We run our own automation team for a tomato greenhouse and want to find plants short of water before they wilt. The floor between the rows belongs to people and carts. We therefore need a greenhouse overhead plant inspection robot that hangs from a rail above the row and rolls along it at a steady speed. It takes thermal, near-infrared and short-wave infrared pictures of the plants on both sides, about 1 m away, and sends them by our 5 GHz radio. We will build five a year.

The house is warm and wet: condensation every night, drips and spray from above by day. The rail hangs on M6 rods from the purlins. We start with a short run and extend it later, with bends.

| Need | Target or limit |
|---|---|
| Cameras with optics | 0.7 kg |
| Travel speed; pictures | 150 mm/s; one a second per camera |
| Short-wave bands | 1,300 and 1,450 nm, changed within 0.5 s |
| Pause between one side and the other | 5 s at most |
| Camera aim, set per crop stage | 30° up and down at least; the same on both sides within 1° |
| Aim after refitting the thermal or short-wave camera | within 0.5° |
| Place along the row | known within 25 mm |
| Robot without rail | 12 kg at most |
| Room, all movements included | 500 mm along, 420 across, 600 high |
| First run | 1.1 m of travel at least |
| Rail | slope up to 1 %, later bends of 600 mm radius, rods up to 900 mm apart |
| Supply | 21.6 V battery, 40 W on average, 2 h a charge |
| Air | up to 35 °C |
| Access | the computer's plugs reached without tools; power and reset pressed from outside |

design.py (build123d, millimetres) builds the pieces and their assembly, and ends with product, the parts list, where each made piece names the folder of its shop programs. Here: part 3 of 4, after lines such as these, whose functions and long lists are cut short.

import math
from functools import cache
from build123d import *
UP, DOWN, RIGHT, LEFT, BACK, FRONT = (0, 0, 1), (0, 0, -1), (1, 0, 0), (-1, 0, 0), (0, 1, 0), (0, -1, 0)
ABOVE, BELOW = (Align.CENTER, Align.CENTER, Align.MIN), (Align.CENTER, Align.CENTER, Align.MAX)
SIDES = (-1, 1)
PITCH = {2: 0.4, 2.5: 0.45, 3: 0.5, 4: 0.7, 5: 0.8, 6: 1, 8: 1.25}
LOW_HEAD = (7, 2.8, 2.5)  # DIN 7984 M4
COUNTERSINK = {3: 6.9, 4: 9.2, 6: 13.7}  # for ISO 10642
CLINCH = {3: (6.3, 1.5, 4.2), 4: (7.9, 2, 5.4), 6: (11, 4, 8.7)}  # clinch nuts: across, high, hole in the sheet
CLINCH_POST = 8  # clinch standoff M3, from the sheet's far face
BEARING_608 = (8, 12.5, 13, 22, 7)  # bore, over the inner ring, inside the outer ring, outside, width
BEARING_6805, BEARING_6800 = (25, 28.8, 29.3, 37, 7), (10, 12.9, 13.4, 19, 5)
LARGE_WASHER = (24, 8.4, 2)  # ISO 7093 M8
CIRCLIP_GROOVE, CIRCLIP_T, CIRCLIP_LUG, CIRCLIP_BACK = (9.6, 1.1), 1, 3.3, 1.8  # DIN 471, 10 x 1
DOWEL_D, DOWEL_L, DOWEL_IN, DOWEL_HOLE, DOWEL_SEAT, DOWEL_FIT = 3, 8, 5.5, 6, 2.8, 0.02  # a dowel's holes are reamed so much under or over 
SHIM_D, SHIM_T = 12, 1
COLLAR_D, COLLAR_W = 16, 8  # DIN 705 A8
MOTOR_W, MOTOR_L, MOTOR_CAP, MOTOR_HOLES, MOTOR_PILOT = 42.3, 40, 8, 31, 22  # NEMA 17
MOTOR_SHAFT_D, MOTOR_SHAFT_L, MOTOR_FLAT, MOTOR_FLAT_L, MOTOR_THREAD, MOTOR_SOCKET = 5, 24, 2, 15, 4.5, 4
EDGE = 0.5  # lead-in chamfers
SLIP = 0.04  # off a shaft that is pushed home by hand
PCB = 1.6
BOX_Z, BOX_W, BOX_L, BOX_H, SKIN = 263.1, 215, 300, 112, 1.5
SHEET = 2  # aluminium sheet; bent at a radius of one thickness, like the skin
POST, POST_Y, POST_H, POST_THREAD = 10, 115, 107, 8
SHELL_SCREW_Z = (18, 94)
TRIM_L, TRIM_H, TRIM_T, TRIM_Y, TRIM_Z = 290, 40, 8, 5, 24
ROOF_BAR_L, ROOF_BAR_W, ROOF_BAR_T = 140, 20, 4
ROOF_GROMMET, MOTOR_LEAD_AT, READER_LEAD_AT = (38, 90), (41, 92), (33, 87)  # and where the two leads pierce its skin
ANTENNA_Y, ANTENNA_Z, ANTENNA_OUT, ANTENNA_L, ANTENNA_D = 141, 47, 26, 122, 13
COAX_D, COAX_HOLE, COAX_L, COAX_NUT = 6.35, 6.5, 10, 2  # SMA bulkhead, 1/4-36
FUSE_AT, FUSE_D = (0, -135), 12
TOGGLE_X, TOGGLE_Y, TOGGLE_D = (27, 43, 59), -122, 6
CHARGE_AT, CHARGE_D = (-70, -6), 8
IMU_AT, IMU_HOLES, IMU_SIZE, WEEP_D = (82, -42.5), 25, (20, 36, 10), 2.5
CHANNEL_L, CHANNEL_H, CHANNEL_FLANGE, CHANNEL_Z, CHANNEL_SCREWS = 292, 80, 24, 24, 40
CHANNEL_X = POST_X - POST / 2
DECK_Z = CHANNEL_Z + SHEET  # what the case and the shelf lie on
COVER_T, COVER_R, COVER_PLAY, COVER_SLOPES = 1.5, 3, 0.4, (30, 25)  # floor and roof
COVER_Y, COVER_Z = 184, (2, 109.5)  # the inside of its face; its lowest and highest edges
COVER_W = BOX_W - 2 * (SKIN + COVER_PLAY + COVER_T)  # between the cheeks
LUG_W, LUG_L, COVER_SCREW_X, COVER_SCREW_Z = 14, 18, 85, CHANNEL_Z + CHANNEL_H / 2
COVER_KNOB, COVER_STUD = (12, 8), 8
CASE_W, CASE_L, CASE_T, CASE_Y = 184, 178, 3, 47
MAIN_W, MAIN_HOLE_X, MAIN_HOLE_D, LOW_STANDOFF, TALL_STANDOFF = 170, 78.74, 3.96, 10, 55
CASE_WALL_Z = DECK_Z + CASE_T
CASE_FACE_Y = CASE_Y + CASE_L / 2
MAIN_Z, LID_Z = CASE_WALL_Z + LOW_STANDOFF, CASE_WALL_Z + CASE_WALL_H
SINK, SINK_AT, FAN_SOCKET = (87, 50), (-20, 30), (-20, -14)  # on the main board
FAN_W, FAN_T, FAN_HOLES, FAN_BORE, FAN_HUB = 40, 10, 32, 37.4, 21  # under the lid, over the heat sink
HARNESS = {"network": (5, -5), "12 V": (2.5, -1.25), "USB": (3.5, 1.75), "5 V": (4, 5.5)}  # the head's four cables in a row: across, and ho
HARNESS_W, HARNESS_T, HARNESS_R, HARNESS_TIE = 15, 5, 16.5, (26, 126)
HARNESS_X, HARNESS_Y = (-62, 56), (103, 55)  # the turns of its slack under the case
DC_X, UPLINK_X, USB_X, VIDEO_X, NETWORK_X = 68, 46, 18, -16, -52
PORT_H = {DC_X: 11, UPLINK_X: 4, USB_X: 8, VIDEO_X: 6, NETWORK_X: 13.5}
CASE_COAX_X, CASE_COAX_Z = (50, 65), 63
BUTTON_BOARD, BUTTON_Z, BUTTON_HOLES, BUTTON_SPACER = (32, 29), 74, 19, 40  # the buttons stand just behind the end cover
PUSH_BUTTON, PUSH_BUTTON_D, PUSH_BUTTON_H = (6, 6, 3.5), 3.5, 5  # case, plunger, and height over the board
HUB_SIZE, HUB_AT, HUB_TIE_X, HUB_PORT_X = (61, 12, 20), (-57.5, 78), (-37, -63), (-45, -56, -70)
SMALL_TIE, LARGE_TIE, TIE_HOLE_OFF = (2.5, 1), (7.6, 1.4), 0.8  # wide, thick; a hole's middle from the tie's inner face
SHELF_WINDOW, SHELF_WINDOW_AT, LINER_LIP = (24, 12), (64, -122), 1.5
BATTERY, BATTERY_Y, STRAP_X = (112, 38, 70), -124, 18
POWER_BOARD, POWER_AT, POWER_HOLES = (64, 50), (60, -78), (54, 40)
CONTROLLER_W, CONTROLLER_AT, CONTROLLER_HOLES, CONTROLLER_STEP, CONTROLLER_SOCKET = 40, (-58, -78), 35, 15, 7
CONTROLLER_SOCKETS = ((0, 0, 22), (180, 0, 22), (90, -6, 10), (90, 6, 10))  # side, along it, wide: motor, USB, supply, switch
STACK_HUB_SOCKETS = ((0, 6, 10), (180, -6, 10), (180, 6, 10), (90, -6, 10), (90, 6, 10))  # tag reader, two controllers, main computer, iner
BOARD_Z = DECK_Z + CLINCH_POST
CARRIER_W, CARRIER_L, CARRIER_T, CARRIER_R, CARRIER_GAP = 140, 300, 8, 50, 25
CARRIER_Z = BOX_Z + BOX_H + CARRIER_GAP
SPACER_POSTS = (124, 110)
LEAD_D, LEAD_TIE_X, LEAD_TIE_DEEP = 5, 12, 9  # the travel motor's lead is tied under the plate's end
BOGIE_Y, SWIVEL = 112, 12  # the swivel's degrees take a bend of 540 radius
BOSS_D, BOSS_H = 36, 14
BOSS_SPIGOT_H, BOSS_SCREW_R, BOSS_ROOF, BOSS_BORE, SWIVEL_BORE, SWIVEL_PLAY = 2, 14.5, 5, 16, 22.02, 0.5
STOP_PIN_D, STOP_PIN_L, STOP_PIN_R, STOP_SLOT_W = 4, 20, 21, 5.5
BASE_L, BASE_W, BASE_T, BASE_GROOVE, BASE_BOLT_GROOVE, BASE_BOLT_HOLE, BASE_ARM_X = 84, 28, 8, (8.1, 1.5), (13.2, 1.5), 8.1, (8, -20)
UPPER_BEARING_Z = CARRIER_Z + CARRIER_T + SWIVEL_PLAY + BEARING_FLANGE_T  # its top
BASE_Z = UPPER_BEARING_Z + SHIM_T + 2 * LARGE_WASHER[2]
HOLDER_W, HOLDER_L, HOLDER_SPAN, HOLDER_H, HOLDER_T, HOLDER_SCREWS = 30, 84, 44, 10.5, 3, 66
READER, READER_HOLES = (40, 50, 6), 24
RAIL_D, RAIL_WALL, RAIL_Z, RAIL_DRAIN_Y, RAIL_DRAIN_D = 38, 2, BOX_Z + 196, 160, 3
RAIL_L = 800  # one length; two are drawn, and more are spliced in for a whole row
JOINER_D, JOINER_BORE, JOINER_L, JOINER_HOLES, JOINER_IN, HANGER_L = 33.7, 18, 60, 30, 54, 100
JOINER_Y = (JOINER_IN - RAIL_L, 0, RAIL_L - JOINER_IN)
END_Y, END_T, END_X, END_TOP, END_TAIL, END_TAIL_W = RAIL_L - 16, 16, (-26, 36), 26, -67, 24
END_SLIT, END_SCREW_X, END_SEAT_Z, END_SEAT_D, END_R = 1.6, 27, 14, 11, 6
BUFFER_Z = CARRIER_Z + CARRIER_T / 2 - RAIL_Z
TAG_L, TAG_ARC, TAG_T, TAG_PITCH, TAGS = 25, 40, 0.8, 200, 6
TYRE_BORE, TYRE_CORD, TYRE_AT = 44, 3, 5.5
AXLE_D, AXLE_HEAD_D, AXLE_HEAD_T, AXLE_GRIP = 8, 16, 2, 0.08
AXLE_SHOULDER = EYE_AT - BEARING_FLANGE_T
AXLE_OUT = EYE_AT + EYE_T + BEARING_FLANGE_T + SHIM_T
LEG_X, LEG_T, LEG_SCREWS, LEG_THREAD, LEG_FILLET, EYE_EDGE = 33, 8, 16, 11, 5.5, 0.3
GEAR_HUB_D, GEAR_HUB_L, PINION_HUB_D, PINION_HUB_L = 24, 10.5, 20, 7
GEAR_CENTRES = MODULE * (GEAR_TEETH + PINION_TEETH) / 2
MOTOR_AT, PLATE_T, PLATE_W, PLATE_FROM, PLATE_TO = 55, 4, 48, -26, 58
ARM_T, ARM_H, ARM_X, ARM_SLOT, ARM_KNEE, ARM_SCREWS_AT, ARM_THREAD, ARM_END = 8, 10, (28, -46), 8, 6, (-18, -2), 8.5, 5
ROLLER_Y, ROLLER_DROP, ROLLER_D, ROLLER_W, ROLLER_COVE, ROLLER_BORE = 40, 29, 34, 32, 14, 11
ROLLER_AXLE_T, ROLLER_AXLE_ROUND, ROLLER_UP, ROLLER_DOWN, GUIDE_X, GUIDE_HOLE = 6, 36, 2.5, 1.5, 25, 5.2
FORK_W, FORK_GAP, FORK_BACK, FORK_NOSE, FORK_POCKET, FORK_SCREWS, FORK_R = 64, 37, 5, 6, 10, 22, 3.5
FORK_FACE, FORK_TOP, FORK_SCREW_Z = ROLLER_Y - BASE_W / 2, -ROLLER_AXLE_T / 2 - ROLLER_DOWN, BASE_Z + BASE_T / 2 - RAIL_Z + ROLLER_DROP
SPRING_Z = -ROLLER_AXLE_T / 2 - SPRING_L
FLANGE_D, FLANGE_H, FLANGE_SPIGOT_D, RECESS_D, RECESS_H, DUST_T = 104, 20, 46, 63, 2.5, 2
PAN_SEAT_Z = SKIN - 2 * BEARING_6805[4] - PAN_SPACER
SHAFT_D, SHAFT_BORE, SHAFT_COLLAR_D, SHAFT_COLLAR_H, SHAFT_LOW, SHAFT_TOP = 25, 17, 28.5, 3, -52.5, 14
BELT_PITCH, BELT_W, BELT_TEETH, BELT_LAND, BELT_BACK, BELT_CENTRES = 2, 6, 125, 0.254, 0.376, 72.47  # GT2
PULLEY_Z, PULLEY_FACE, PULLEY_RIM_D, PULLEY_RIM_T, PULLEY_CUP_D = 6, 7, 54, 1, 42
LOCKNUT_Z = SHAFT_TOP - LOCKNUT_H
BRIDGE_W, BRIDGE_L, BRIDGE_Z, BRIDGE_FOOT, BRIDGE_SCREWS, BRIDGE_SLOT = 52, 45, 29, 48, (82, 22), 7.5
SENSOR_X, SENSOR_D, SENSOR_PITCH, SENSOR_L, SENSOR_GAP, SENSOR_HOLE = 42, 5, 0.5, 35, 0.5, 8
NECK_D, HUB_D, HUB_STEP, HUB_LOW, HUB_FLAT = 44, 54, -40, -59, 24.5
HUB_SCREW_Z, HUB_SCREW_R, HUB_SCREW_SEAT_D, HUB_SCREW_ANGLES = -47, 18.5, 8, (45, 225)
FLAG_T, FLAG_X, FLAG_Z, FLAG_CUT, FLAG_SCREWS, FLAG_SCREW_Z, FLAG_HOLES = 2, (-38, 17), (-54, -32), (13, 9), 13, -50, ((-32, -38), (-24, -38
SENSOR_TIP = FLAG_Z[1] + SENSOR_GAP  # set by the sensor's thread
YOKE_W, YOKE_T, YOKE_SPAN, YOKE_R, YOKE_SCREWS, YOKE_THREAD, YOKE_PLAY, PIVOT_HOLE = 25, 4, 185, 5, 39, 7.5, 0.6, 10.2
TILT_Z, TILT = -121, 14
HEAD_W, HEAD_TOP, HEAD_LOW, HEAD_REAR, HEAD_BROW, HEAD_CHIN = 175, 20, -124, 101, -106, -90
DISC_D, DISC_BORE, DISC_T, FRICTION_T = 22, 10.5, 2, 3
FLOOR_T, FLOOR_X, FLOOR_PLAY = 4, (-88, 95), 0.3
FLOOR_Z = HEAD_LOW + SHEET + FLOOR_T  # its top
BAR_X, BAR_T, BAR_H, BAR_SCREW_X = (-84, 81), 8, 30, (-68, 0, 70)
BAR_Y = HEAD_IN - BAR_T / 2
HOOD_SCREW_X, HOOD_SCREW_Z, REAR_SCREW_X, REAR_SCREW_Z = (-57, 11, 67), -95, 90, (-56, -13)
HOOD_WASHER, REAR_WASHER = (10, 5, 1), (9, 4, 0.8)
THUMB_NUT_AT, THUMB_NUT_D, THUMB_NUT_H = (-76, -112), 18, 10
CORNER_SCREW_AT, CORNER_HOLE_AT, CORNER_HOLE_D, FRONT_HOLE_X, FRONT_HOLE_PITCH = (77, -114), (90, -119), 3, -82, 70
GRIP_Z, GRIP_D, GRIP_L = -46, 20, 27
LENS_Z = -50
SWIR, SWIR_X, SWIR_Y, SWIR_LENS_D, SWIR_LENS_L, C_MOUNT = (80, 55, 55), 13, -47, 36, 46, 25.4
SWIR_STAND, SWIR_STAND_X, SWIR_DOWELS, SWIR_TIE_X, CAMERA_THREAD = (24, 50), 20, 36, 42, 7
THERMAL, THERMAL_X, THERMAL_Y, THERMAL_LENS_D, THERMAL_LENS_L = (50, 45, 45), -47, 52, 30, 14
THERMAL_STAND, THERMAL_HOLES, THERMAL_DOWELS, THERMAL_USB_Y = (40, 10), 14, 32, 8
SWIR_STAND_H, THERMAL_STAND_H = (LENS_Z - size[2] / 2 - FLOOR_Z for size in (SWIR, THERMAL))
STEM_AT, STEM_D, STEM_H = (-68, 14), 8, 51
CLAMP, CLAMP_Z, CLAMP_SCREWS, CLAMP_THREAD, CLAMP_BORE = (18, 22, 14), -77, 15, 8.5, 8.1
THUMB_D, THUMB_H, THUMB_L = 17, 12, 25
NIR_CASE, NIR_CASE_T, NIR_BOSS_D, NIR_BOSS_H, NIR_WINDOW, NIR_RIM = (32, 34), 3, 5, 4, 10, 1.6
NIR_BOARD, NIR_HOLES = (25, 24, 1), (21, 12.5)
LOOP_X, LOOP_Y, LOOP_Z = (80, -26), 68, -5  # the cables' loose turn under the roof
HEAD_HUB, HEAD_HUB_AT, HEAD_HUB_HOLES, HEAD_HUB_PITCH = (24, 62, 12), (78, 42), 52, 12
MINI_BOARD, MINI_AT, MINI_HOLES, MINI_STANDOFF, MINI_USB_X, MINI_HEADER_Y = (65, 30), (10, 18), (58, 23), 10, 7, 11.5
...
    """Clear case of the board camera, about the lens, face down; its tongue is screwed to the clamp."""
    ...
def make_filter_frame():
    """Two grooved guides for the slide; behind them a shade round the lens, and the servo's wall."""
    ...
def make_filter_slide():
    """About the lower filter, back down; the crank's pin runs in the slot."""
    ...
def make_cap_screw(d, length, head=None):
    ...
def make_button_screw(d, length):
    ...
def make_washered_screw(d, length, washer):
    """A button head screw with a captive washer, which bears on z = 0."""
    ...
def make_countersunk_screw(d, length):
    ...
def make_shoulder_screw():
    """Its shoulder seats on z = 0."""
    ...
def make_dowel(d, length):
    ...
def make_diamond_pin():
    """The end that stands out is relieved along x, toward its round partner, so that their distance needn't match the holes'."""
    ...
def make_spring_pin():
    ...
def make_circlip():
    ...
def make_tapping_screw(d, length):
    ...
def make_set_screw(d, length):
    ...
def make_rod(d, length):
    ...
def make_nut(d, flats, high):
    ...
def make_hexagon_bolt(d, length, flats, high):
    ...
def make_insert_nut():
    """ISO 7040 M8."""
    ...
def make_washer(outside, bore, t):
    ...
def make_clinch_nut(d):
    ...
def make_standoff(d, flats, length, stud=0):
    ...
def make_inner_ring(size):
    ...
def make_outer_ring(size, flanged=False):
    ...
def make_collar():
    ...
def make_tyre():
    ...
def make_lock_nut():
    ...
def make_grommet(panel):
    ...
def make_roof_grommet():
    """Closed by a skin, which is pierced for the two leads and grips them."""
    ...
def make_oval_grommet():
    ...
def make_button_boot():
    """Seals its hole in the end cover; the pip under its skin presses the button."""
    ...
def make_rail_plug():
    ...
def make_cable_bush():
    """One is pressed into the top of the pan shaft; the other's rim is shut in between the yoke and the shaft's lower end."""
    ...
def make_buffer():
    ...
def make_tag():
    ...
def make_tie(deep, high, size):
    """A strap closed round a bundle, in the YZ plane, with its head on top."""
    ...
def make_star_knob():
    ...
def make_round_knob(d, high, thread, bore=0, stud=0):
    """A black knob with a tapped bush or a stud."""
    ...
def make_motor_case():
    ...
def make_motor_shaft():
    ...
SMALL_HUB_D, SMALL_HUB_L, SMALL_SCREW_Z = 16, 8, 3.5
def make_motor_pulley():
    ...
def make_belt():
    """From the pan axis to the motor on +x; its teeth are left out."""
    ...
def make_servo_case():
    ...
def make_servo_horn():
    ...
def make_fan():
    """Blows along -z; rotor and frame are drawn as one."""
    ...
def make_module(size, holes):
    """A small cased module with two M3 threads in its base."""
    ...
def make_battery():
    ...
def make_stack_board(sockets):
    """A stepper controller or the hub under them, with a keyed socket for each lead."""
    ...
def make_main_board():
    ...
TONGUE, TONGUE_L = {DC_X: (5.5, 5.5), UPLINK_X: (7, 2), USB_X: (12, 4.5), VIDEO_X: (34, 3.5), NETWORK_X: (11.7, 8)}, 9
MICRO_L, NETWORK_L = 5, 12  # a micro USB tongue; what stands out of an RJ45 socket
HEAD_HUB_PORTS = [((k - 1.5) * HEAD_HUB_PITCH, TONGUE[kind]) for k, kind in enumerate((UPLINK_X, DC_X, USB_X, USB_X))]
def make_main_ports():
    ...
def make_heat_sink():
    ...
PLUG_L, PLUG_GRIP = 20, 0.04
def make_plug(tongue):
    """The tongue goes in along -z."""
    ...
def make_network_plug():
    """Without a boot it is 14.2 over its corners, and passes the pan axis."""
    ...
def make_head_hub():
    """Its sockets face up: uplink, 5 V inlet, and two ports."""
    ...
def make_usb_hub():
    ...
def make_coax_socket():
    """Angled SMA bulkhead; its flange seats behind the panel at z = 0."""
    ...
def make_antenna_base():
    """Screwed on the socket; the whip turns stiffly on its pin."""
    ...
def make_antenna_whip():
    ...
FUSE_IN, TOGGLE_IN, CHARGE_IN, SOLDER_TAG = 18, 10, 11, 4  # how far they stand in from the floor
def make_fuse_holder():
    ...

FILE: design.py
def make_toggle():
    """Its case seats behind the panel at z = 0."""
    with BuildPart() as toggle:
        Box(8, 13, TOGGLE_IN, align=BELOW)
        Cylinder(TOGGLE_D / 2, 8, align=ABOVE)
        with Locations(Location((0, 0, 6), (7, 0, 0))):
            Cone(1, 1.5, 12, align=ABOVE)
        with Locations((0, -2.5, -TOGGLE_IN), (0, 2.5, -TOGGLE_IN)):
            Box(2, 0.8, SOLDER_TAG, align=BELOW)
    return toggle.part


def make_push_button():
    """Power or reset; a boot in the end cover presses its plunger."""
    with BuildPart() as button:
        Box(*PUSH_BUTTON, align=ABOVE)
        Cylinder(PUSH_BUTTON_D / 2, PUSH_BUTTON_H, align=ABOVE)
    return button.part


def make_charge_socket():
    with BuildPart() as socket:
        revolve(turned([(0, -CHARGE_IN - 2), (6.5, -CHARGE_IN - 2), (6.5, -8), (CHARGE_D, -8), (CHARGE_D, 0), (10, 0), (10, 2, EDGE), (5.7, 2), (5.7, -7), (2.1, -7), (2.1, 1), (0, 1)]))
    return socket.part


def make_home_sensor():
    with BuildPart() as sensor:
        Cylinder(SENSOR_D / 2, SENSOR_L, align=ABOVE)
        chamfer(sensor.edges(), EDGE)
    return sensor.part


def make_swir_camera():
    with BuildPart() as camera:
        Box(*SWIR)
        fillet(camera.edges().filter_by(Axis.X), 3)
        with Locations((SWIR_STAND_X - SWIR_X, 0, -SWIR[2] / 2)):
            Hole(6 / 2, CAMERA_THREAD)
            with GridLocations(0, SWIR_DOWELS, 1, 2):
                Hole((DOWEL_D + DOWEL_FIT) / 2, DOWEL_SEAT)
        with Locations(on((-SWIR[0] / 2, 0, 0), LEFT)):
            Hole(C_MOUNT / 2, 17.5)
        with Locations((SWIR[0] / 2, 0)):
            Box(2 * TONGUE_L, *TONGUE[NETWORK_X], mode=Mode.SUBTRACT)
    return camera.part


def make_swir_lens():
    """C mount, 1 inch by 32."""
    d, end = SWIR_LENS_D, SWIR_LENS_L
    with BuildPart() as lens:
        revolve(turned([(0, -4), (C_MOUNT, -4), (C_MOUNT, 0), (d - 6, 0), (d - 6, 8), (d - 2, 8), (d - 2, 17), (d - 6, 17), (d - 6, 21), (d - 2, 21), (d - 2, 30), (d - 6, 30),
                        (d - 6, end - 7), (d, end - 7), (d, end, 1), (FILTER_WINDOW, end), (FILTER_WINDOW - 2, end - 4), (FILTER_WINDOW, end - 4), (FILTER_WINDOW, end - 5), (0, end - 5)]))
    return lens.part


def make_glass(d, t):
    with BuildPart() as glass:
        Cylinder(d / 2, t, align=ABOVE)
    return glass.part


def make_thermal_camera():
    with BuildPart() as camera:
        Box(*THERMAL)
        chamfer(camera.edges().filter_by(Axis.X).group_by(Axis.Z)[-1], 9)
        with Locations(on((-THERMAL[0] / 2, 0, 0), LEFT)):
            Cylinder(THERMAL_LENS_D / 2, THERMAL_LENS_L, align=ABOVE)
            with Locations((0, 0, THERMAL_LENS_L)):
                CounterBoreHole(5, THERMAL_LENS_D / 2 - 4, 2, 5)
        with Locations((0, 0, -THERMAL[2] / 2)):
            with GridLocations(THERMAL_HOLES, 0, 2, 1):
                Hole(4 / 2, CAMERA_THREAD)
            with GridLocations(THERMAL_DOWELS, 0, 2, 1):
                Hole((DOWEL_D + DOWEL_FIT) / 2, DOWEL_SEAT)
        with Locations((THERMAL[0] / 2, THERMAL_USB_Y)):
            Box(2 * MICRO_L, *TONGUE[UPLINK_X], mode=Mode.SUBTRACT)
    return camera.part


def make_board_camera():
    """The lens looks along -z."""
    with BuildPart() as camera:
        with Locations((0, NIR_HOLES[1] / 5)):
            Box(*NIR_BOARD, align=ABOVE)
        with Locations(*NIR_SCREWS):
            Hole(2.2 / 2)
        Box(8.5, 8.5, 4, align=BELOW)
        Cylinder(3.5, 6, align=BELOW)
        with Locations((0, 7, NIR_BOARD[2])):
            Box(16, 5, 2.5, align=ABOVE)  # ribbon socket
    return camera.part


def make_red_filter():
    with BuildPart() as film:
        Box(16, 18, 0.2, align=ABOVE)
    return film.part


def make_mini_computer():
    with BuildPart() as computer:
        with BuildSketch():
            RectangleRounded(*MINI_BOARD, 3)
        extrude(amount=PCB)
        with Locations(*grid(MINI_HOLES)):
            Hole(2.75 / 2)
        for at, size in (((0, MINI_HEADER_Y), (50, 5, 8)), ((-5, -1), (12, 12, 1.2)), ((-30, 0), (4, 16, 2.5)), ((MINI_USB_X, -12), (8, 6, 3)), ((20, -12), (8, 6, 3))):  # header, chip, ribbon and USB sockets
            with Locations((*at, PCB)):
                Box(*size, align=ABOVE)
        with Locations((MINI_USB_X, -MINI_BOARD[1] / 2, PCB + 1.5)):
            Box(TONGUE[UPLINK_X][0], 2 * MICRO_L, TONGUE[UPLINK_X][1], mode=Mode.SUBTRACT)
    return computer.part


# Where things stand

BOX, RAIL, CARRIER = Pos(0, 0, BOX_Z), Pos(0, 0, RAIL_Z), Pos(0, 0, CARRIER_Z)
ENDS = [RAIL * Pos(0, side * END_Y) for side in SIDES]
JOINERS = [RAIL * Plane(origin=(0, y, (RAIL_D - JOINER_D) / 2 - RAIL_WALL), x_dir=UP, z_dir=BACK).location for y in JOINER_Y]  # drawn up against the tube
HANGERS, JOINER_SCREWS = ([RAIL * Pos(0, y + side * math.copysign(JOINER_HOLES / 2, y), RAIL_D / 2) for y in JOINER_Y] for side in (1, -1))
BOGIES = [Pos(0, BOGIE_Y), Pos(0, -BOGIE_Y)]  # the driven one first
FORK = BOGIES[0] * RAIL * Pos(0, -ROLLER_Y, -ROLLER_DROP)
ROLLER = FORK * Plane(origin=(0, 0, 0), x_dir=UP, z_dir=RIGHT).location
ROLLER_ENDS = [ROLLER * Rot(turn, 0, 0) * Pos(0, 0, -ROLLER_W / 2) for turn in (0, 180)]  # z inward
SPRING_SEATS = [FORK * Pos(side * GUIDE_X, 0, SPRING_Z) for side in SIDES]
BRACKETS = [bogie * RAIL * Rot(0, 0, turn) for bogie in BOGIES for turn in (180, 0)]
AXLES = [bracket * WHEEL_PLANE.location for bracket in BRACKETS]
WHEEL_BEARINGS = [axle * place for axle in AXLES for place in (Pos(0, 0, AXLE_SHOULDER), on((0, 0, AXLE_OUT - SHIM_T), DOWN))]
SWIVEL_BEARING_Z = CARRIER_Z - BOSS_ROOF - BEARING_608[4]
SLEEVE_Z = CARRIER_Z - BOSS_ROOF
SLEEVE_L = UPPER_BEARING_Z - BEARING_608[4] - SLEEVE_Z
TRAVEL_MOTOR = AXLES[0] * Location((GEAR_CENTRES, 0, MOTOR_AT), (180, 0, 0))
PINION = AXLES[0] * Pos(GEAR_CENTRES, 0, AXLE_OUT + GEAR_HUB_L - PINION_HUB_L)  # hub toward the shaft's free end, over its flat
ARM = BOGIES[0] * Pos(0, (BASE_W + ARM_T) / 2, BASE_Z + BASE_T / 2)
HOLDER = CARRIER * Pos(0, 0, CARRIER_T)
PAN_MOTOR = BOX * Location((0, -BELT_CENTRES, BRIDGE_Z), (180, 0, 0))
MOTOR_PULLEY = PAN_MOTOR * Pos(0, 0, BRIDGE_Z - PULLEY_Z - PULLEY_FACE - SMALL_HUB_L)
PAN_BEARINGS = [BOX * Pos(0, 0, PAN_SEAT_Z), BOX * Pos(0, 0, SKIN - BEARING_6805[4])]
MAIN, LID = BOX * Pos(0, CASE_Y, MAIN_Z), BOX * Pos(0, CASE_Y, LID_Z)
STACK_Z = [BOARD_Z + k * (PCB + CONTROLLER_STEP) for k in range(3)]  # hub, pan controller, travel controller
ANTENNA = BOX * Plane(origin=(SKIN - BOX_W / 2, ANTENNA_Y, ANTENNA_Z), x_dir=UP, z_dir=LEFT).location
PIVOT = BOX * Pos(0, 0, TILT_Z)
HEAD = PIVOT * Rot(0, -TILT, 0)
CHANGER = HEAD * Pos(CHANGER_X, SWIR_Y, FLOOR_Z)
FORWARD, BACKWARD = Plane(origin=(0, 0, 0), x_dir=FRONT, z_dir=LEFT).location, Plane.YZ.location  # z along and against the cameras' view
OUTWARD = Plane(origin=(0, 0, 0), x_dir=LEFT, z_dir=BACK).location  # z toward the end cover
SLIDE = CHANGER * Pos(SLIDE_T / 2, 0, LENS_Z - FLOOR_Z) * FORWARD
SERVO_AT = CHANGER * Pos(SERVO_X, SERVO_Y, SERVO_Z) * FORWARD
HORN = SERVO_AT * Rot(0, 0, 180 - CRANK_SWING)
NIR = HEAD * Pos(STEM_AT[0] - CLAMP[0] / 2 - NIR_CASE_T, STEM_AT[1], LENS_Z) * BACKWARD
SWIR_LENS = HEAD * Pos(SWIR_X - SWIR[0] / 2, SWIR_Y, LENS_Z) * FORWARD
SWIR_PORT = HEAD * Pos(SWIR_X + SWIR[0] / 2, SWIR_Y, LENS_Z) * BACKWARD
THERMAL_PORT = HEAD * Pos(THERMAL_X + THERMAL[0] / 2, THERMAL_Y + THERMAL_USB_Y, LENS_Z) * BACKWARD
MINI = HEAD * Location((*MINI_AT, FLOOR_Z + MINI_STANDOFF), (0, 0, 90))  # sockets toward the rear wall
MINI_PORT = MINI * Pos(MINI_USB_X, -MINI_BOARD[1] / 2, PCB + 1.5) * Plane.XZ.location
HEAD_PORTS = [HEAD * Pos(HEAD_HUB_AT[0], HEAD_HUB_AT[1] + y, FLOOR_Z + HEAD_HUB[2]) for y, _ in HEAD_HUB_PORTS]
ROUND_PINS, DIAMOND_PINS = ([HEAD * Location((*pins[k], FLOOR_Z + z), (flip, 0, turn)) for pins, high, turn in ((SWIR_PINS, SWIR_STAND_H, 90), (THERMAL_PINS, THERMAL_STAND_H, 0))
                             for z, flip in ((DOWEL_IN, 180), (high - DOWEL_IN, 0))] for k in (0, 1))  # in the foot and the seat of each stand
CASE_COAX = [BOX * Pos(x, CASE_FACE_Y - CASE_T, CASE_COAX_Z) * OUTWARD for x in CASE_COAX_X]
BUTTONS = BOX * Pos(0, CASE_FACE_Y, BUTTON_Z) * OUTWARD
BUTTON_SCREWS = [BUTTONS * Pos(0, side * BUTTON_HOLES / 2) for side in SIDES]
PORTS = {x: MAIN * Pos(x, MAIN_W / 2, PCB + high / 2) * OUTWARD for x, high in PORT_H.items()}
HUB_PORT = BOX * Pos(HUB_PORT_X[0], CASE_FACE_Y + HUB_SIZE[1], HUB_AT[1]) * OUTWARD * Rot(0, 0, 90)
COVER_SCREWS = [BOX * Pos(side * COVER_SCREW_X, COVER_Y, COVER_SCREW_Z) * OUTWARD for side in SIDES]
HOOD_SCREWS = [HEAD * on((x, side * HEAD_W / 2, HOOD_SCREW_Z), (0, side, 0)) for side in SIDES for x in HOOD_SCREW_X]
REAR_SCREWS = [HEAD * on((REAR_SCREW_X, side * HEAD_W / 2, z), (0, side, 0)) for side in SIDES for z in REAR_SCREW_Z]
TILT_CLAMPS = [HEAD * on((0, side * HEAD_W / 2, 0), (0, side, 0)) for side in SIDES]
THUMB_NUT = HEAD * on((THUMB_NUT_AT[0], -HEAD_W / 2, THUMB_NUT_AT[1]), FRONT)
POWER_PLUGS = {"battery": (16.5, -19), "switches": (-8, -19), "charge": (27.5, -8), "motors": (-14.5, 20), "computer": (0, 20), "head": (14, 20)}  # on the power board
BUTTON_PLUG, BUTTON_X = (-9.7, -9), 10  # on the button board
TILT_END = math.degrees(math.acos(HEAD_TOP / math.hypot(HUB_D / 2, HUB_LOW - TILT_Z)) - math.atan2(HUB_D / 2, HUB_LOW - TILT_Z))  # the roof meets the hub


def under_box(at):
    return BOX * on((*at, 0), DOWN)


def under_head(at):
    return HEAD * on((*at, FLOOR_Z - FLOOR_T), DOWN)


def sunk(d):
    """From the face to a countersunk screw in it."""
    return Pos(0, 0, (2.24 * d - COUNTERSINK[d]) / 2)


def spot(place, point=(0, 0, 0)):
    return [round(v, 3) for v in (place * Pos(*point)).position]


def heading(place, way=UP):
    return [round(v, 5) for v in (place * Pos(*way)).position - place.position]


def every(name, count):
    return [f"{name}-{k + 1}" for k in range(count)]


def some(name, *numbers):
    return [f"{name}-{k}" for k in numbers]


def put(copies, way=None, travel=40, place=Location()):
    step = {"put": [copies] if isinstance(copies, str) else copies}
    return step | {"from": heading(place, way), "travel": travel} if way else step


def group(name, *steps):
    return {"group": name, "steps": list(steps)}


def copies_in(steps):
    return [name for step in steps for name in (copies_in(step["steps"]) if "group" in step else step["put"]) if name[0] != "@"]


def cable(d, finish, *legs):
    """A cable along corners, each leg (body, place, points); it rounds them with a radius of 3.3 diameters, or with the leg's own where there is room."""
    corners = [(body, Vector(spot(place, p)), max(radius, default=0)) for body, place, points, *radius in legs for p in points]
    spans = [b[1] - a[1] for a, b in zip(corners, corners[1:])]
    through = [(*corners[0][:2], spans[0].normalized())]
    for (body, at, radius), before, after in zip(corners[1:], spans, spans[1:]):
        turn = math.tan(math.radians(before.get_angle(after)) / 2)
        lead = max(3.3 * d * turn, min(radius * turn, 0.48 * min(before.length, after.length)), 1)
        through += [(body, at + way.normalized() * lead * side, way.normalized()) for way, side in zip((before, after), SIDES)]
    through.append((*corners[-1][:2], spans[-1].normalized()))
    return {"d": d, "finish": finish, "through": [[body, [round(v, 2) for v in at], [round(v, 4) for v in way]] for body, at, way in through]}


def in_box(*points):
    return "trolley", BOX, points


def hanging(*points):
    return "trolley", BOX, points, math.inf


def in_head(*points):
    return "head", HEAD, points


def on_power_board(plug, rise, aside=0):
    """The two corners over a plug of the power board, from the top down."""
    x, y = POWER_AT[0] + POWER_PLUGS[plug][0] + aside, POWER_AT[1] + POWER_PLUGS[plug][1]
    return [(x, y, rise), (x, y, BOARD_Z + PCB)]


def beside(points, aside, z):
    """The corners of a level path of square turns, so far to its left."""
    lefts = [Vector(UP).cross(Vector(b) - Vector(a)).normalized() * aside for a, b in zip(points, points[1:])]
    return [tuple(Vector(*p, z) + left) for p, left in zip(points, [lefts[0], *(a + b for a, b in zip(lefts, lefts[1:])), lefts[-1]])]


def harness(name):
    """One of the head's cables from tie to tie: a loose S under the case, down the shaft, and once round under the head's roof to the top of the short-wave camera."""
    d, aside = HARNESS[name]
    (x, y), (left, right), (far, near), top = HARNESS_TIE, HARNESS_X, HARNESS_Y, LENS_Z + (SWIR[2] + d) / 2
    slack = beside([(x, y + 24), (x, far), (left, far), (left, near), (right, near), (right, 0), (0, 0)], -aside, DECK_Z - d / 2)
    loop = beside([(0, 0), (LOOP_X[0], 0), (LOOP_X[0], LOOP_Y), (LOOP_X[1], LOOP_Y), (LOOP_X[1], SWIR_Y), (0, SWIR_Y)], aside, LOOP_Z)[:-1]
    return (("trolley", BOX, slack, HARNESS_R), ("yoke", BOX, [(0, aside, HUB_LOW - 8)]),
            ("head", HEAD, [(0, aside, HEAD_TOP + 10), *loop, (SWIR_TIE_X - 18, SWIR_Y + aside, top)], HARNESS_R))


def off_camera(name, x):
    """Where one of the head's cables turns away behind its tie."""
    d, aside = HARNESS[name]
    return x, SWIR_Y + aside, LENS_Z + (SWIR[2] + d) / 2


def out_of(port, reach, body="trolley", plug=PLUG_L):
    return body, port, [(0, 0, plug), (0, 0, plug + reach)]


def into(port, reach, plug=PLUG_L):
    return "head", port, [(0, 0, plug + reach), (0, 0, plug)]


def made(material, finish, *names, **more):
    return {name: {"folder": name.lower().replace(" ", "_"), "material": material, "finish": finish, **more} for name in names}


def bought(what, *names, **more):
    return {name: {"bought": what, **more} for name in names}


def thread(d, pitch, start, end, male=False):
    return {"male": male, "d": d, "pitch": pitch, "from": list(start), "to": list(end)}


def standoff(name, d, length, stud=0, material="brass", finish="nickel plated"):
    threads = [thread(d, PITCH[d], (0, 0, length), (0, 0, length - 7 if stud else 0))] + [thread(d, PITCH[d], (0, 0, 0), (0, 0, -stud), True)] * bool(stud)
    return bought(f"hexagon standoff M{d} x {length}, {'male-female' if stud else 'female-female'}", name, material=material, finish=finish, threads=threads)


if __name__ == "__main__":
    end_block, boss, base, bracket, wheel, idler_axle, tyre = make_end_block(), make_swivel_boss(), make_bogie_base(), make_wheel_bracket(), make_wheel(), make_idler_axle(), make_tyre()
    corner_post, channel, roof_bar, case_side, side_bar = make_corner_post(), make_channel(), make_roof_bar(), make_case_side(), make_side_bar()
    motor_case, motor_shaft, controller, toggle, coax_socket, knob = make_motor_case(), make_motor_shaft(), make_stack_board(CONTROLLER_SOCKETS), make_toggle(), make_coax_socket(), make_star_knob()
    shim, band_filter, rail, joiner = make_washer(SHIM_D, AXLE_D, SHIM_T), make_glass(FILTER_D, FILTER_T), make_rail(), make_rail_joiner()
    assembly = Compound(children=[
        *[RAIL * Rot(0, 0, turn) * rail for turn in (180, 0)],  # Rail
        *[place * joiner for place in JOINERS],  # Rail joiner
        *[place * make_button_screw(6, 10) for place in JOINER_SCREWS],  # Joiner screw
        *[place * Pos(0, 0, HANGER_L - 10) * make_rod(6, HANGER_L) for place in HANGERS],  # Hanger
        *[place * make_nut(6, 10, 5.2) for place in HANGERS],  # Hanger nut
        *[RAIL * Pos(0, (k - (TAGS - 1) / 2) * TAG_PITCH) * Rot(0, -TAG_ARC / 2, 0) * make_tag() for k in range(TAGS)],  # Rail tag
        *[RAIL * on((0, side * RAIL_L, 0), (0, side, 0)) * make_rail_plug() for side in SIDES],  # Rail plug
        *[end * end_block for end in ENDS],  # End block
        *[end * Pos(END_SCREW_X, 0, END_SEAT_Z) * make_cap_screw(6, 30) for end in ENDS],  # Clamp screw
        *[end * on((0, -side * END_T / 2, BUFFER_Z), (0, -side, 0)) * make_buffer() for side, end in zip(SIDES, ENDS)],  # Buffer

        CARRIER * make_carrier_plate(),  # Carrier plate-1
        CARRIER * Pos(LEAD_TIE_X, (CARRIER_L - LEAD_TIE_DEEP) / 2, (CARRIER_T - LEAD_D) / 2) * make_tie(LEAD_TIE_DEEP, CARRIER_T + LEAD_D, SMALL_TIE),  # Lead tie-1
        *[bogie * CARRIER * boss for bogie in BOGIES],  # Swivel boss
        *[bogie * CARRIER * on((*at, -BOSS_H), DOWN) * make_cap_screw(3, 20) for bogie in BOGIES for at in BOSS_SCREWS],  # Boss screw
        *[bogie * CARRIER * Pos(STOP_PIN_R, 0) * make_dowel(STOP_PIN_D, STOP_PIN_L) for bogie in BOGIES],  # Swivel stop pin
        *[bogie * Pos(0, 0, SWIVEL_BEARING_Z) * make_outer_ring(BEARING_608) for bogie in BOGIES],  # Swivel bearing outer ring
        *[bogie * Pos(0, 0, SWIVEL_BEARING_Z) * make_inner_ring(BEARING_608) for bogie in BOGIES],  # Swivel bearing inner ring
        *[bogie * on((0, 0, UPPER_BEARING_Z), DOWN) * make_outer_ring(BEARING_608, True) for bogie in BOGIES],  # Upper bearing outer ring
        *[bogie * on((0, 0, UPPER_BEARING_Z), DOWN) * make_inner_ring(BEARING_608) for bogie in BOGIES],  # Upper bearing inner ring
        *[bogie * Pos(0, 0, SLEEVE_Z) * make_washer(SHIM_D, AXLE_D, SLEEVE_L) for bogie in BOGIES],  # Swivel sleeve
        *[bogie * Pos(0, 0, z) * shim for bogie in BOGIES for z in (SWIVEL_BEARING_Z - SHIM_T, UPPER_BEARING_Z)],  # Swivel shim
        *[bogie * Pos(0, 0, BASE_Z - k * LARGE_WASHER[2]) * make_washer(*LARGE_WASHER) for bogie in BOGIES for k in (1, 2)],  # Swivel washer
        *[bogie * Pos(0, 0, BASE_Z + BASE_T - BASE_BOLT_GROOVE[1]) * Rot(0, 0, 90) * make_hexagon_bolt(8, 45, 13, 5.3) for bogie in BOGIES],  # Swivel bolt
        *[bogie * on((0, 0, SWIVEL_BEARING_Z - SHIM_T), DOWN) * make_insert_nut() for bogie in BOGIES],  # Swivel nut
        *[bogie * Pos(0, 0, BASE_Z) * base for bogie in BOGIES],  # Bogie base
        *[place * bracket for place in BRACKETS],  # Wheel bracket
        *[bogie * on((*at, BASE_Z), DOWN) * make_cap_screw(4, 16) for bogie in BOGIES for at in grid((2 * LEG_X, LEG_SCREWS))],  # Bracket screw
        *[place * make_outer_ring(BEARING_608, True) for place in WHEEL_BEARINGS],  # Wheel bearing outer ring
        *[place * make_inner_ring(BEARING_608) for place in WHEEL_BEARINGS],  # Wheel bearing inner ring
        *[axle * Pos(0, 0, z) * shim for axle in AXLES for z in (AXLE_SHOULDER + BEARING_608[4], AXLE_OUT - SHIM_T)],  # Axle shim
        *[axle * wheel for axle in AXLES],  # Wheel
        *[axle * Pos(0, 0, side * TYRE_AT) * tyre for axle in AXLES for side in SIDES],  # Tyre
        AXLES[0] * make_drive_axle(),  # Drive axle-1
        *[axle * idler_axle for axle in AXLES[1:]],  # Idler axle
        *[axle * Pos(0, 0, AXLE_OUT) * make_collar() for axle in AXLES[1:]],  # Collar
        *[axle * on(((AXLE_D - SLIP) / 2 + 4, 0, AXLE_OUT + COLLAR_W / 2), RIGHT) * make_set_screw(4, 4) for axle in AXLES[1:]],  # Collar screw
        AXLES[0] * Pos(0, 0, AXLE_OUT) * make_gear(),  # Gear-1
        AXLES[0] * on((0, 0, AXLE_OUT + GEAR_HUB_L / 2), RIGHT) * make_spring_pin(),  # Gear pin-1
        PINION * make_pinion(),  # Pinion-1
        PINION * on((MOTOR_FLAT + 8, 0, PINION_HUB_L / 2), RIGHT) * make_set_screw(3, 8),  # Pinion screw-1
        TRAVEL_MOTOR * motor_case,  # Travel motor-1
        TRAVEL_MOTOR * motor_shaft,  # Travel motor shaft-1
        AXLES[0] * Pos(0, 0, MOTOR_AT - PLATE_T) * make_motor_plate(),  # Motor plate-1
        *[AXLES[0] * on((*at, MOTOR_AT - PLATE_T), DOWN) * make_cap_screw(3, 8) for at in PLATE_MOTOR_HOLES],  # Travel motor screw
        *[AXLES[0] * on((*at, MOTOR_AT - PLATE_T), DOWN) * make_button_screw(4, 10) for at in PLATE_ARM_HOLES],  # Plate screw
        ARM * make_motor_arm(),  # Motor arm-1
        *[ARM * on((x, ARM_T / 2, 0), BACK) * make_cap_screw(4, 16) for x in BASE_ARM_X],  # Arm screw
        FORK * make_roller_fork(),  # Roller fork-1
        *[FORK * on((side * FORK_SCREWS / 2, FORK_FACE - FORK_BACK, FORK_SCREW_Z), FRONT) * make_button_screw(4, 12) for side in SIDES],  # Fork screw
        *[place * make_shoulder_screw() for place in SPRING_SEATS],  # Guide screw
        *[place * make_roller_spring() for place in SPRING_SEATS],  # Roller spring
        ROLLER * make_roller_axle(),  # Roller axle-1
        ROLLER * make_pressure_roller(),  # Pressure roller-1
        *[place * make_outer_ring(BEARING_6800) for place in ROLLER_ENDS],  # Roller bearing outer ring
        *[place * make_inner_ring(BEARING_6800) for place in ROLLER_ENDS],  # Roller bearing inner ring

        *[place * Pos(0, 0, -CIRCLIP_GROOVE[1]) * make_circlip() for place in ROLLER_ENDS],  # Roller circlip
        HOLDER * make_reader_holder(),  # Reader holder-1
        *[HOLDER * Pos(0, side * HOLDER_SCREWS / 2, HOLDER_T) * make_button_screw(4, 10) for side in SIDES],  # Holder screw
        HOLDER * Pos(0, 0, HOLDER_H) * make_module(READER, READER_HOLES),  # Tag reader-1
        *[HOLDER * on((0, side * READER_HOLES / 2, HOLDER_H - HOLDER_T), DOWN) * make_button_screw(3, 8) for side in SIDES],  # Reader screw
        *[BOX * Pos(*at, BOX_H) * make_standoff(5, 8, CARRIER_GAP) for at in grid(SPACER_POSTS)],  # Spacer post
        *[CARRIER * Pos(*at, CARRIER_T) * make_button_screw(5, 16) for at in grid(SPACER_POSTS)],  # Post screw
        *[BOX * on((*at, BOX_H - SKIN - ROOF_BAR_T), DOWN) * make_button_screw(5, 16) for at in grid(SPACER_POSTS)],  # Post screw

        BOX * make_shell(),  # Shell-1
        *[BOX * Pos(0, side * SPACER_POSTS[1] / 2, BOX_H - SKIN - ROOF_BAR_T) * roof_bar for side in SIDES],  # Roof bar
        *[BOX * Pos(0, side * SPACER_POSTS[1] / 2, BOX_H) * make_button_screw(4, 6) for side in SIDES],  # Roof screw
        BOX * Pos(*ROOF_GROMMET, BOX_H) * make_roof_grommet(),  # Roof grommet-1
        *[place * coax_socket for place in (ANTENNA, *CASE_COAX)],  # Coax socket
        *[place * Pos(0, 0, t) * make_nut(COAX_D, 8, COAX_NUT) for places, t in (([ANTENNA], SKIN), (CASE_COAX, CASE_T)) for place in places],  # Coax nut
        ANTENNA * make_antenna_base(),  # Antenna base-1
        ANTENNA * make_antenna_whip(),  # Antenna-1
        *[BOX * on((-BOX_W / 2, side * POST_Y, z), LEFT) * make_button_screw(4, 10) for side in SIDES for z in SHELL_SCREW_Z],  # Shell screw
        *[BOX * on((BOX_W / 2, side * POST_Y, SHELL_SCREW_Z[1]), RIGHT) * make_button_screw(4, 10) for side in SIDES],  # Shell screw
        BOX * Pos(BOX_W / 2, TRIM_Y, TRIM_Z) * BACKWARD * make_trim_bar(),  # Trim bar-1
        *[BOX * on((BOX_W / 2 + TRIM_T, side * POST_Y, SHELL_SCREW_Z[0]), RIGHT) * sunk(4) * make_countersunk_screw(4, 16) for side in SIDES],  # Trim screw
        BOX * make_tray(),  # Tray-1
        *[BOX * Pos(*at, SKIN) * corner_post for at in CORNERS],  # Corner post
        *[under_box(at) * make_button_screw(4, 8) for at in CORNERS],  # Tray screw with thread lock
        *[BOX * Location((side * CHANNEL_X, 0, CHANNEL_Z + CHANNEL_H / 2), (0, 90 - 90 * side, 0)) * channel for side in SIDES],  # Channel
        *[BOX * on((math.copysign(CHANNEL_X - SHEET, x), y, z), (-x, 0, 0)) * make_button_screw(3, 8) for x, y in CORNERS for z in CHANNEL_SCREW_Z],  # Channel screw with thread lock
        *[place * on((0, 0, -SHEET), DOWN) * make_clinch_nut(3) for place in COVER_SCREWS],  # Cover nut
        BOX * make_end_cover(),  # End cover-1
        *[BOX * Pos(x, 0) * BACKWARD * make_cover_cheek() for x in (-COVER_W / 2 - COVER_T, COVER_W / 2)],  # Cover cheek
        *[BOX * Pos(side * BUTTON_X, COVER_Y, BUTTON_Z) * OUTWARD * make_button_boot() for side in SIDES],  # Button boot
        *[place * Pos(0, 0, COVER_T) * make_round_knob(*COVER_KNOB, 3, stud=COVER_STUD) for place in COVER_SCREWS],  # Cover thumb screw
        under_box(FUSE_AT) * make_fuse_holder(),  # Fuse holder-1
        BOX * Pos(*FUSE_AT, SKIN) * make_nut(FUSE_D, 15, 2.5),  # Fuse holder nut-1
        *[BOX * Location((x, TOGGLE_Y, SKIN), (180, 0, 0)) * toggle for x in TOGGLE_X],  # Toggle switch
        *[under_box((x, TOGGLE_Y)) * make_nut(TOGGLE_D, 10, 3) for x in TOGGLE_X],  # Toggle nut
        under_box(CHARGE_AT) * make_charge_socket(),  # Charge socket-1
        BOX * Pos(*CHARGE_AT, SKIN) * make_nut(CHARGE_D, 13, 4),  # Charge socket nut-1
        BOX * Pos(*IMU_AT, SKIN) * make_module(IMU_SIZE, IMU_HOLES),  # Inertial unit-1
        *[under_box(at) * make_button_screw(3, 8) for at in IMU_SCREWS],  # Inertial unit screw

        BOX * Pos(0, CASE_Y, DECK_Z) * make_case_floor(),  # Case floor-1
        BOX * Location((*HARNESS_TIE, DECK_Z + (CASE_T - HARNESS_T) / 2), (0, 0, 90)) * make_tie(HARNESS_W, CASE_T + HARNESS_T, SMALL_TIE),  # Harness tie-1
        LID * make_case_lid(),  # Case lid-1
        LID * Pos(*SINK_AT, -FAN_T) * make_fan(),  # Fan-1
        *[LID * Pos(*at, CASE_T) * make_button_screw(3, 16) for at in FAN_SCREWS],  # Fan screw
        *[LID * on((*at, -FAN_T), DOWN) * make_nut(3, 5.5, 2.4) for at in FAN_SCREWS],  # Fan nut
        *[BOX * Pos(x, CASE_Y, CASE_MID_Z) * BACKWARD * case_side for x in (-CASE_W / 2, CASE_W / 2 - CASE_T)],  # Case side
        BOX * Pos(0, CASE_Y - CASE_L / 2, CASE_MID_Z) * OUTWARD * make_case_back(),  # Case back-1
        BOX * Plane.XZ.offset(-CASE_FACE_Y).location * make_case_front(),  # Case front-1
        *[BOX * Pos(*at, CASE_WALL_Z) * make_standoff(3, 5.5, LOW_STANDOFF) for at in CASE_HOLES],  # Low standoff
        *[BOX * Pos(*at, MAIN_Z + PCB) * make_standoff(3, 5.5, TALL_STANDOFF, 6) for at in CASE_HOLES],  # Tall standoff
        *[BOX * Pos(*at, LID_Z + CASE_T) * make_button_screw(3, 8) for at in CASE_HOLES],  # Lid screw
        *[BOX * on((*at, CHANNEL_Z), DOWN) * make_button_screw(3, 10) for at in CASE_HOLES],  # Case screw
        MAIN * make_main_board(),  # Main computer-1
        MAIN * make_main_ports(),  # Main computer sockets-1
        MAIN * make_heat_sink(),  # Main computer heat sink-1
        BUTTONS * Pos(0, 0, BUTTON_SPACER) * make_button_board(),  # Button board-1
        *[BUTTONS * Pos(side * BUTTON_X, 0, BUTTON_SPACER + PCB) * make_push_button() for side in SIDES],  # Push button
        *[place * make_standoff(3, 5.5, BUTTON_SPACER, 6) for place in BUTTON_SCREWS],  # Button spacer
        *[place * Pos(0, 0, BUTTON_SPACER + PCB) * make_cap_screw(3, 8) for place in BUTTON_SCREWS],  # Button board screw
        *[place * on((0, 0, -CASE_T), DOWN) * make_nut(3, 5.5, 2.4) for place in BUTTON_SCREWS],  # Button board nut
        BOX * Pos(HUB_AT[0], CASE_FACE_Y + HUB_SIZE[1] / 2, HUB_AT[1]) * make_usb_hub(),  # USB hub-1
        *[BOX * Pos(x, CASE_FACE_Y + (HUB_SIZE[1] - CASE_T) / 2, HUB_AT[1]) * make_tie(HUB_SIZE[1] + CASE_T, HUB_SIZE[2], SMALL_TIE) for x in HUB_TIE_X],  # Hub tie
        PORTS[DC_X] * make_plug(TONGUE[DC_X]),  # Power plug-1
        PORTS[UPLINK_X] * make_plug(TONGUE[UPLINK_X]),  # Uplink plug-1
        PORTS[USB_X] * make_plug(TONGUE[USB_X]),  # Controller plug-1
        HUB_PORT * make_plug(TONGUE[USB_X]),  # Head plug-1
        *[place * make_network_plug() for place in (PORTS[NETWORK_X], SWIR_PORT)],  # Network plug

        BOX * Pos(0, 0, DECK_Z) * make_shelf(),  # Shelf-1
        *[BOX * Pos(side * SHELF_WINDOW_AT[0], SHELF_WINDOW_AT[1], DECK_Z) * make_oval_grommet() for side in SIDES],  # Shelf grommet
        *[BOX * Pos(*at, DECK_Z + SHEET) * make_clinch_nut(3) for at in SHELF_HOLES],  # Shelf nut
        *[BOX * on((*at, CHANNEL_Z), DOWN) * make_button_screw(3, 6) for at in SHELF_HOLES],  # Shelf screw
        *[BOX * Pos(*at, DECK_Z) * make_washer(CLINCH[3][2], 3, CLINCH_POST) for at in SHELF_POSTS],  # Shelf standoff
        BOX * Pos(*POWER_AT, BOARD_Z) * make_power_board(),  # Power board-1
        BOX * Pos(*CONTROLLER_AT, STACK_Z[0]) * make_stack_board(STACK_HUB_SOCKETS),  # Controller hub-1
        *[BOX * Pos(*CONTROLLER_AT, z) * controller for z in STACK_Z[1:]],  # Stepper controller
        *[BOX * Pos(*at, z + PCB) * make_standoff(3, 5.5, CONTROLLER_STEP, 6) for z in STACK_Z[:2] for at in CONTROLLER_POSTS],  # Controller standoff
        *[BOX * Pos(*at, z + PCB) * make_button_screw(3, 8) for holes, z in ((grid(POWER_HOLES, POWER_AT), BOARD_Z), (CONTROLLER_POSTS, STACK_Z[2])) for at in holes],  # Board screw
        BOX * Pos(0, BATTERY_Y, DECK_Z + SHEET) * make_battery(),  # Battery-1
        *[BOX * Pos(side * STRAP_X, BATTERY_Y, DECK_Z + (BATTERY[2] + SHEET) / 2) * make_tie(BATTERY[1], BATTERY[2] + SHEET, LARGE_TIE) for side in SIDES],  # Battery strap

        BOX * make_pan_flange(),  # Pan flange-1
        BOX * Pos(0, 0, RECESS_H - FLANGE_H - DUST_T) * make_dust_ring(),  # Dust ring-1
        *[BOX * on((*at, RECESS_H - FLANGE_H - DUST_T), DOWN) * make_button_screw(3, 8) for at in DUST_SCREWS],  # Dust ring screw
        *[place * make_outer_ring(BEARING_6805) for place in PAN_BEARINGS],  # Pan bearing outer ring
        *[place * make_inner_ring(BEARING_6805) for place in PAN_BEARINGS],  # Pan bearing inner ring
        PAN_BEARINGS[0] * Pos(0, 0, BEARING_6805[4]) * make_outer_spacer(),  # Outer spacer-1
        PAN_BEARINGS[0] * Pos(0, 0, BEARING_6805[4]) * make_inner_spacer(),  # Inner spacer-1
        BOX * Pos(0, 0, SKIN) * make_bearing_cap(),  # Bearing cap-1
        *[BOX * Pos(*at, 2 * SKIN) * make_cap_screw(4, 10, LOW_HEAD) for at in FLANGE_HOLES],  # Flange screw
        BOX * Pos(0, 0, 2 * SKIN) * make_stop_ring(),  # Stop ring-1
        BOX * make_pan_shaft(),  # Pan shaft-1
        BOX * make_pan_pulley(),  # Pan pulley-1
        BOX * Pos(0, 0, LOCKNUT_Z) * make_lock_nut(),  # Lock nut-1
        BOX * Location((0, 0, PULLEY_Z + PULLEY_FACE / 2), (0, 0, -90)) * make_belt(),  # Belt-1
        BOX * Pos(0, -BELT_CENTRES) * make_motor_bridge(),  # Motor bridge-1
        *[under_box(at) * make_button_screw(4, 6) for at in BRIDGE_HOLES],  # Bridge screw
        *[BOX * Pos(*at, SKIN + SHEET) * make_clinch_nut(4) for at in BRIDGE_HOLES],  # Bridge nut
        PAN_MOTOR * motor_case,  # Pan motor-1
        PAN_MOTOR * motor_shaft,  # Pan motor shaft-1
        *[PAN_MOTOR * Pos(*at, SHEET) * make_button_screw(3, 6) for at in grid((MOTOR_HOLES, MOTOR_HOLES))],  # Pan motor screw
        MOTOR_PULLEY * make_motor_pulley(),  # Motor pulley-1
        *[MOTOR_PULLEY * Rot(0, 0, turn) * on((tip + 5, 0, SMALL_SCREW_Z), RIGHT) * make_set_screw(3, 5) for turn, tip in ((0, MOTOR_FLAT), (90, MOTOR_SHAFT_D / 2))],  # Pulley screw
        BOX * Pos(SENSOR_X, 0, SENSOR_TIP) * make_home_sensor(),  # Home sensor-1
        BOX * on((SENSOR_X, 0, -FLANGE_H), DOWN) * make_nut(SENSOR_D, 8, 2.5),  # Sensor nut-1
        BOX * make_pan_hub(),  # Pan hub-1
        *[BOX * on((*polar(HUB_SCREW_R, a), HUB_SCREW_Z), (*polar(1, a), 0)) * make_cap_screw(4, 10) for a in HUB_SCREW_ANGLES],  # Hub screw
        BOX * Plane.XZ.offset(HUB_FLAT).location * make_home_flag(),  # Home flag-1
        *[BOX * on((side * FLAG_SCREWS / 2, -HUB_FLAT - FLAG_T, FLAG_SCREW_Z), FRONT) * make_button_screw(3, 8) for side in SIDES],  # Flag screw
        PIVOT * make_yoke(),  # Yoke-1
        *[BOX * Pos(0, 0, z) * make_cable_bush() for z in (YOKE_Z, SHAFT_TOP)],  # Cable bush
        *[BOX * on((0, side * YOKE_SCREWS / 2, HUB_LOW), DOWN) * make_button_screw(4, 10) for side in SIDES],  # Yoke screw

        *[place * make_friction_washer() for place in TILT_CLAMPS],  # Friction washer
        *[place * Pos(0, 0, FRICTION_T) * make_washer(DISC_D, DISC_BORE, DISC_T) for place in TILT_CLAMPS],  # Tilt washer
        *[place * make_tilt_pin() for place in TILT_CLAMPS],  # Tilt pin
        *[place * Pos(0, 0, DISC_T + FRICTION_T + YOKE_T) * knob for place in TILT_CLAMPS],  # Tilt knob
        *[place * on((0, 0, -SHEET), DOWN) * make_clinch_nut(6) for place in TILT_CLAMPS],  # Tilt nut
        HEAD * make_hood(),  # Hood-1
        HEAD * Pos(0, 0, HEAD_TOP) * make_grommet(SHEET),  # Head grommet-1
        HEAD * Pos(SWIR_TIE_X, SWIR_Y, LENS_Z + HARNESS_T / 2) * make_tie(SWIR[1], SWIR[2] + HARNESS_T, LARGE_TIE),  # Bundle tie-1
        *[place * make_washered_screw(5, 10, HOOD_WASHER) for place in HOOD_SCREWS],  # Hood screw
        HEAD * on((CORNER_SCREW_AT[0], -HEAD_W / 2, CORNER_SCREW_AT[1]), FRONT) * make_button_screw(3, 8),  # Corner screw-1
        HEAD * make_rear_wall(),  # Rear wall-1
        *[place * make_washered_screw(4, 8, REAR_WASHER) for place in REAR_SCREWS],  # Rear screw
        *[place * on((0, 0, -2 * SHEET), DOWN) * make_clinch_nut(4) for place in REAR_SCREWS],  # Rear nut
        HEAD * on((HEAD_REAR, 0, GRIP_Z), RIGHT) * make_round_knob(GRIP_D, GRIP_L, 5, bore=12),  # Aiming knob-1
        HEAD * on((HEAD_REAR - SHEET, 0, GRIP_Z), LEFT) * make_button_screw(5, 10),  # Aiming knob screw-1
        HEAD * Pos(0, 0, FLOOR_Z - FLOOR_T) * make_head_floor(),  # Head floor-1
        *[HEAD * Pos(0, side * BAR_Y, FLOOR_Z) * side_bar for side in SIDES],  # Side bar
        *[under_head(at) * make_cap_screw(4, 12) for at in BAR_HOLES],  # Floor screw
        THUMB_NUT * Pos(0, 0, 20 - SHEET - BAR_T) * make_set_screw(4, 20),  # Hood stud-1
        THUMB_NUT * make_round_knob(THUMB_NUT_D, THUMB_NUT_H, 4, bore=THUMB_NUT_H),  # Thumb nut-1
        HEAD * make_partition(),  # Partition-1
        *[under_head(at) * make_button_screw(3, 10) for at in PARTITION_HOLES],  # Partition screw
        *[HEAD * Pos(*at, FLOOR_Z + SHEET) * make_nut(3, 5.5, 2.4) for at in PARTITION_HOLES],  # Partition nut
        HEAD * Pos(*SWIR_SCREW, FLOOR_Z) * make_short_wave_stand(),  # Short wave stand-1
        *[place * make_dowel(DOWEL_D, DOWEL_L) for place in ROUND_PINS],  # Stand dowel
        *[place * make_diamond_pin() for place in DIAMOND_PINS],  # Diamond pin
        under_head(SWIR_SCREW) * sunk(6) * make_countersunk_screw(6, 50),  # Short wave screw-1
        HEAD * Pos(SWIR_X, SWIR_Y, LENS_Z) * make_swir_camera(),  # Short wave camera-1
        SWIR_LENS * make_swir_lens(),  # Short wave lens-1
        SWIR_LENS * Pos(0, 0, SWIR_LENS_L - 5) * make_glass(FILTER_WINDOW, 1),  # Short wave lens glass-1
        HEAD * Pos(THERMAL_X, THERMAL_Y, FLOOR_Z) * make_thermal_stand(),  # Thermal stand-1
        *[under_head(at) * sunk(4) * make_countersunk_screw(4, 55) for at in THERMAL_SCREWS],  # Thermal screw
        HEAD * Pos(THERMAL_X, THERMAL_Y, LENS_Z) * make_thermal_camera(),  # Thermal camera-1
        HEAD * Pos(*STEM_AT, FLOOR_Z) * make_camera_post(),  # Camera post-1
        under_head(STEM_AT) * make_button_screw(4, 10),  # Camera post screw-1
        HEAD * Pos(*STEM_AT, CLAMP_Z) * make_camera_clamp(),  # Camera clamp-1
        HEAD * on((STEM_AT[0] - STEM_D / 2 - THUMB_L, STEM_AT[1], CLAMP_Z), LEFT) * make_round_knob(THUMB_D, THUMB_H, 4, stud=THUMB_L),  # Thumb screw-1
        NIR * make_camera_case(),  # Camera case-1
        *[NIR * on((side * CLAMP_SCREWS / 2, NIR_DROP, 0), DOWN) * make_button_screw(3, 10) for side in SIDES],  # Camera case screw
        NIR * Pos(0, 0, NIR_CASE_T + NIR_BOSS_H) * make_board_camera(),  # Near infrared camera-1
        *[NIR * Pos(*at, NIR_CASE_T + NIR_BOSS_H + NIR_BOARD[2]) * make_tapping_screw(2, 6) for at in NIR_SCREWS],  # Camera screw
        NIR * Rot(180, 0, 0) * make_red_filter(),  # Red filter-1
        *[HEAD * Pos(*at, FLOOR_Z) * make_standoff(2.5, 5, MINI_STANDOFF) for at in MINI_SCREWS],  # Mini standoff
        *[under_head(at) * make_button_screw(2.5, 8) for at in MINI_SCREWS],  # Mini standoff screw
        MINI * make_mini_computer(),  # Mini computer-1
        *[HEAD * Pos(*at, FLOOR_Z + MINI_STANDOFF + PCB) * make_button_screw(2.5, 6) for at in MINI_SCREWS],  # Mini computer screw
        HEAD * Pos(*HEAD_HUB_AT, FLOOR_Z) * make_head_hub(),  # Head hub-1
        *[under_head(at) * make_button_screw(3, 10) for at in HEAD_HUB_SCREWS],  # Head hub screw
        *[place * make_plug(TONGUE[UPLINK_X]) for place in (HEAD_PORTS[0], MINI_PORT, THERMAL_PORT)],  # Micro plug
        HEAD_PORTS[1] * make_plug(TONGUE[DC_X]),  # Head power plug-1
        *[place * make_plug(TONGUE[USB_X]) for place in HEAD_PORTS[2:]],  # Port plug
        CHANGER * make_filter_frame(),  # Filter frame-1
        *[under_head(at) * make_tapping_screw(2.9, 13) for at in CHANGER_HOLES],  # Frame screw
        SLIDE * make_filter_slide(),  # Filter slide-1
        SLIDE * Pos(0, 0, SLIDE_T - FILTER_T) * band_filter,  # Reference filter-1
        SLIDE * Pos(0, FILTER_STROKE, SLIDE_T - FILTER_T) * band_filter,  # Water band filter-1
        SERVO_AT * make_servo_case(),  # Servo-1

        HORN * make_servo_horn(),  # Servo horn-1
        *[SERVO_AT * on((x, 0, 0), DOWN) * make_tapping_screw(2, 8) for x in SERVO_SCREW_X],  # Servo screw
        HORN * on((CRANK_R, 0, HORN_TOP - HORN_T), DOWN) * make_cap_screw(CRANK_PIN_D, CRANK_PIN_L),  # Crank screw-1
        HORN * Pos(CRANK_R, 0, HORN_TOP) * make_nut(CRANK_PIN_D, 4, 1.6),  # Crank nut-1
    ])
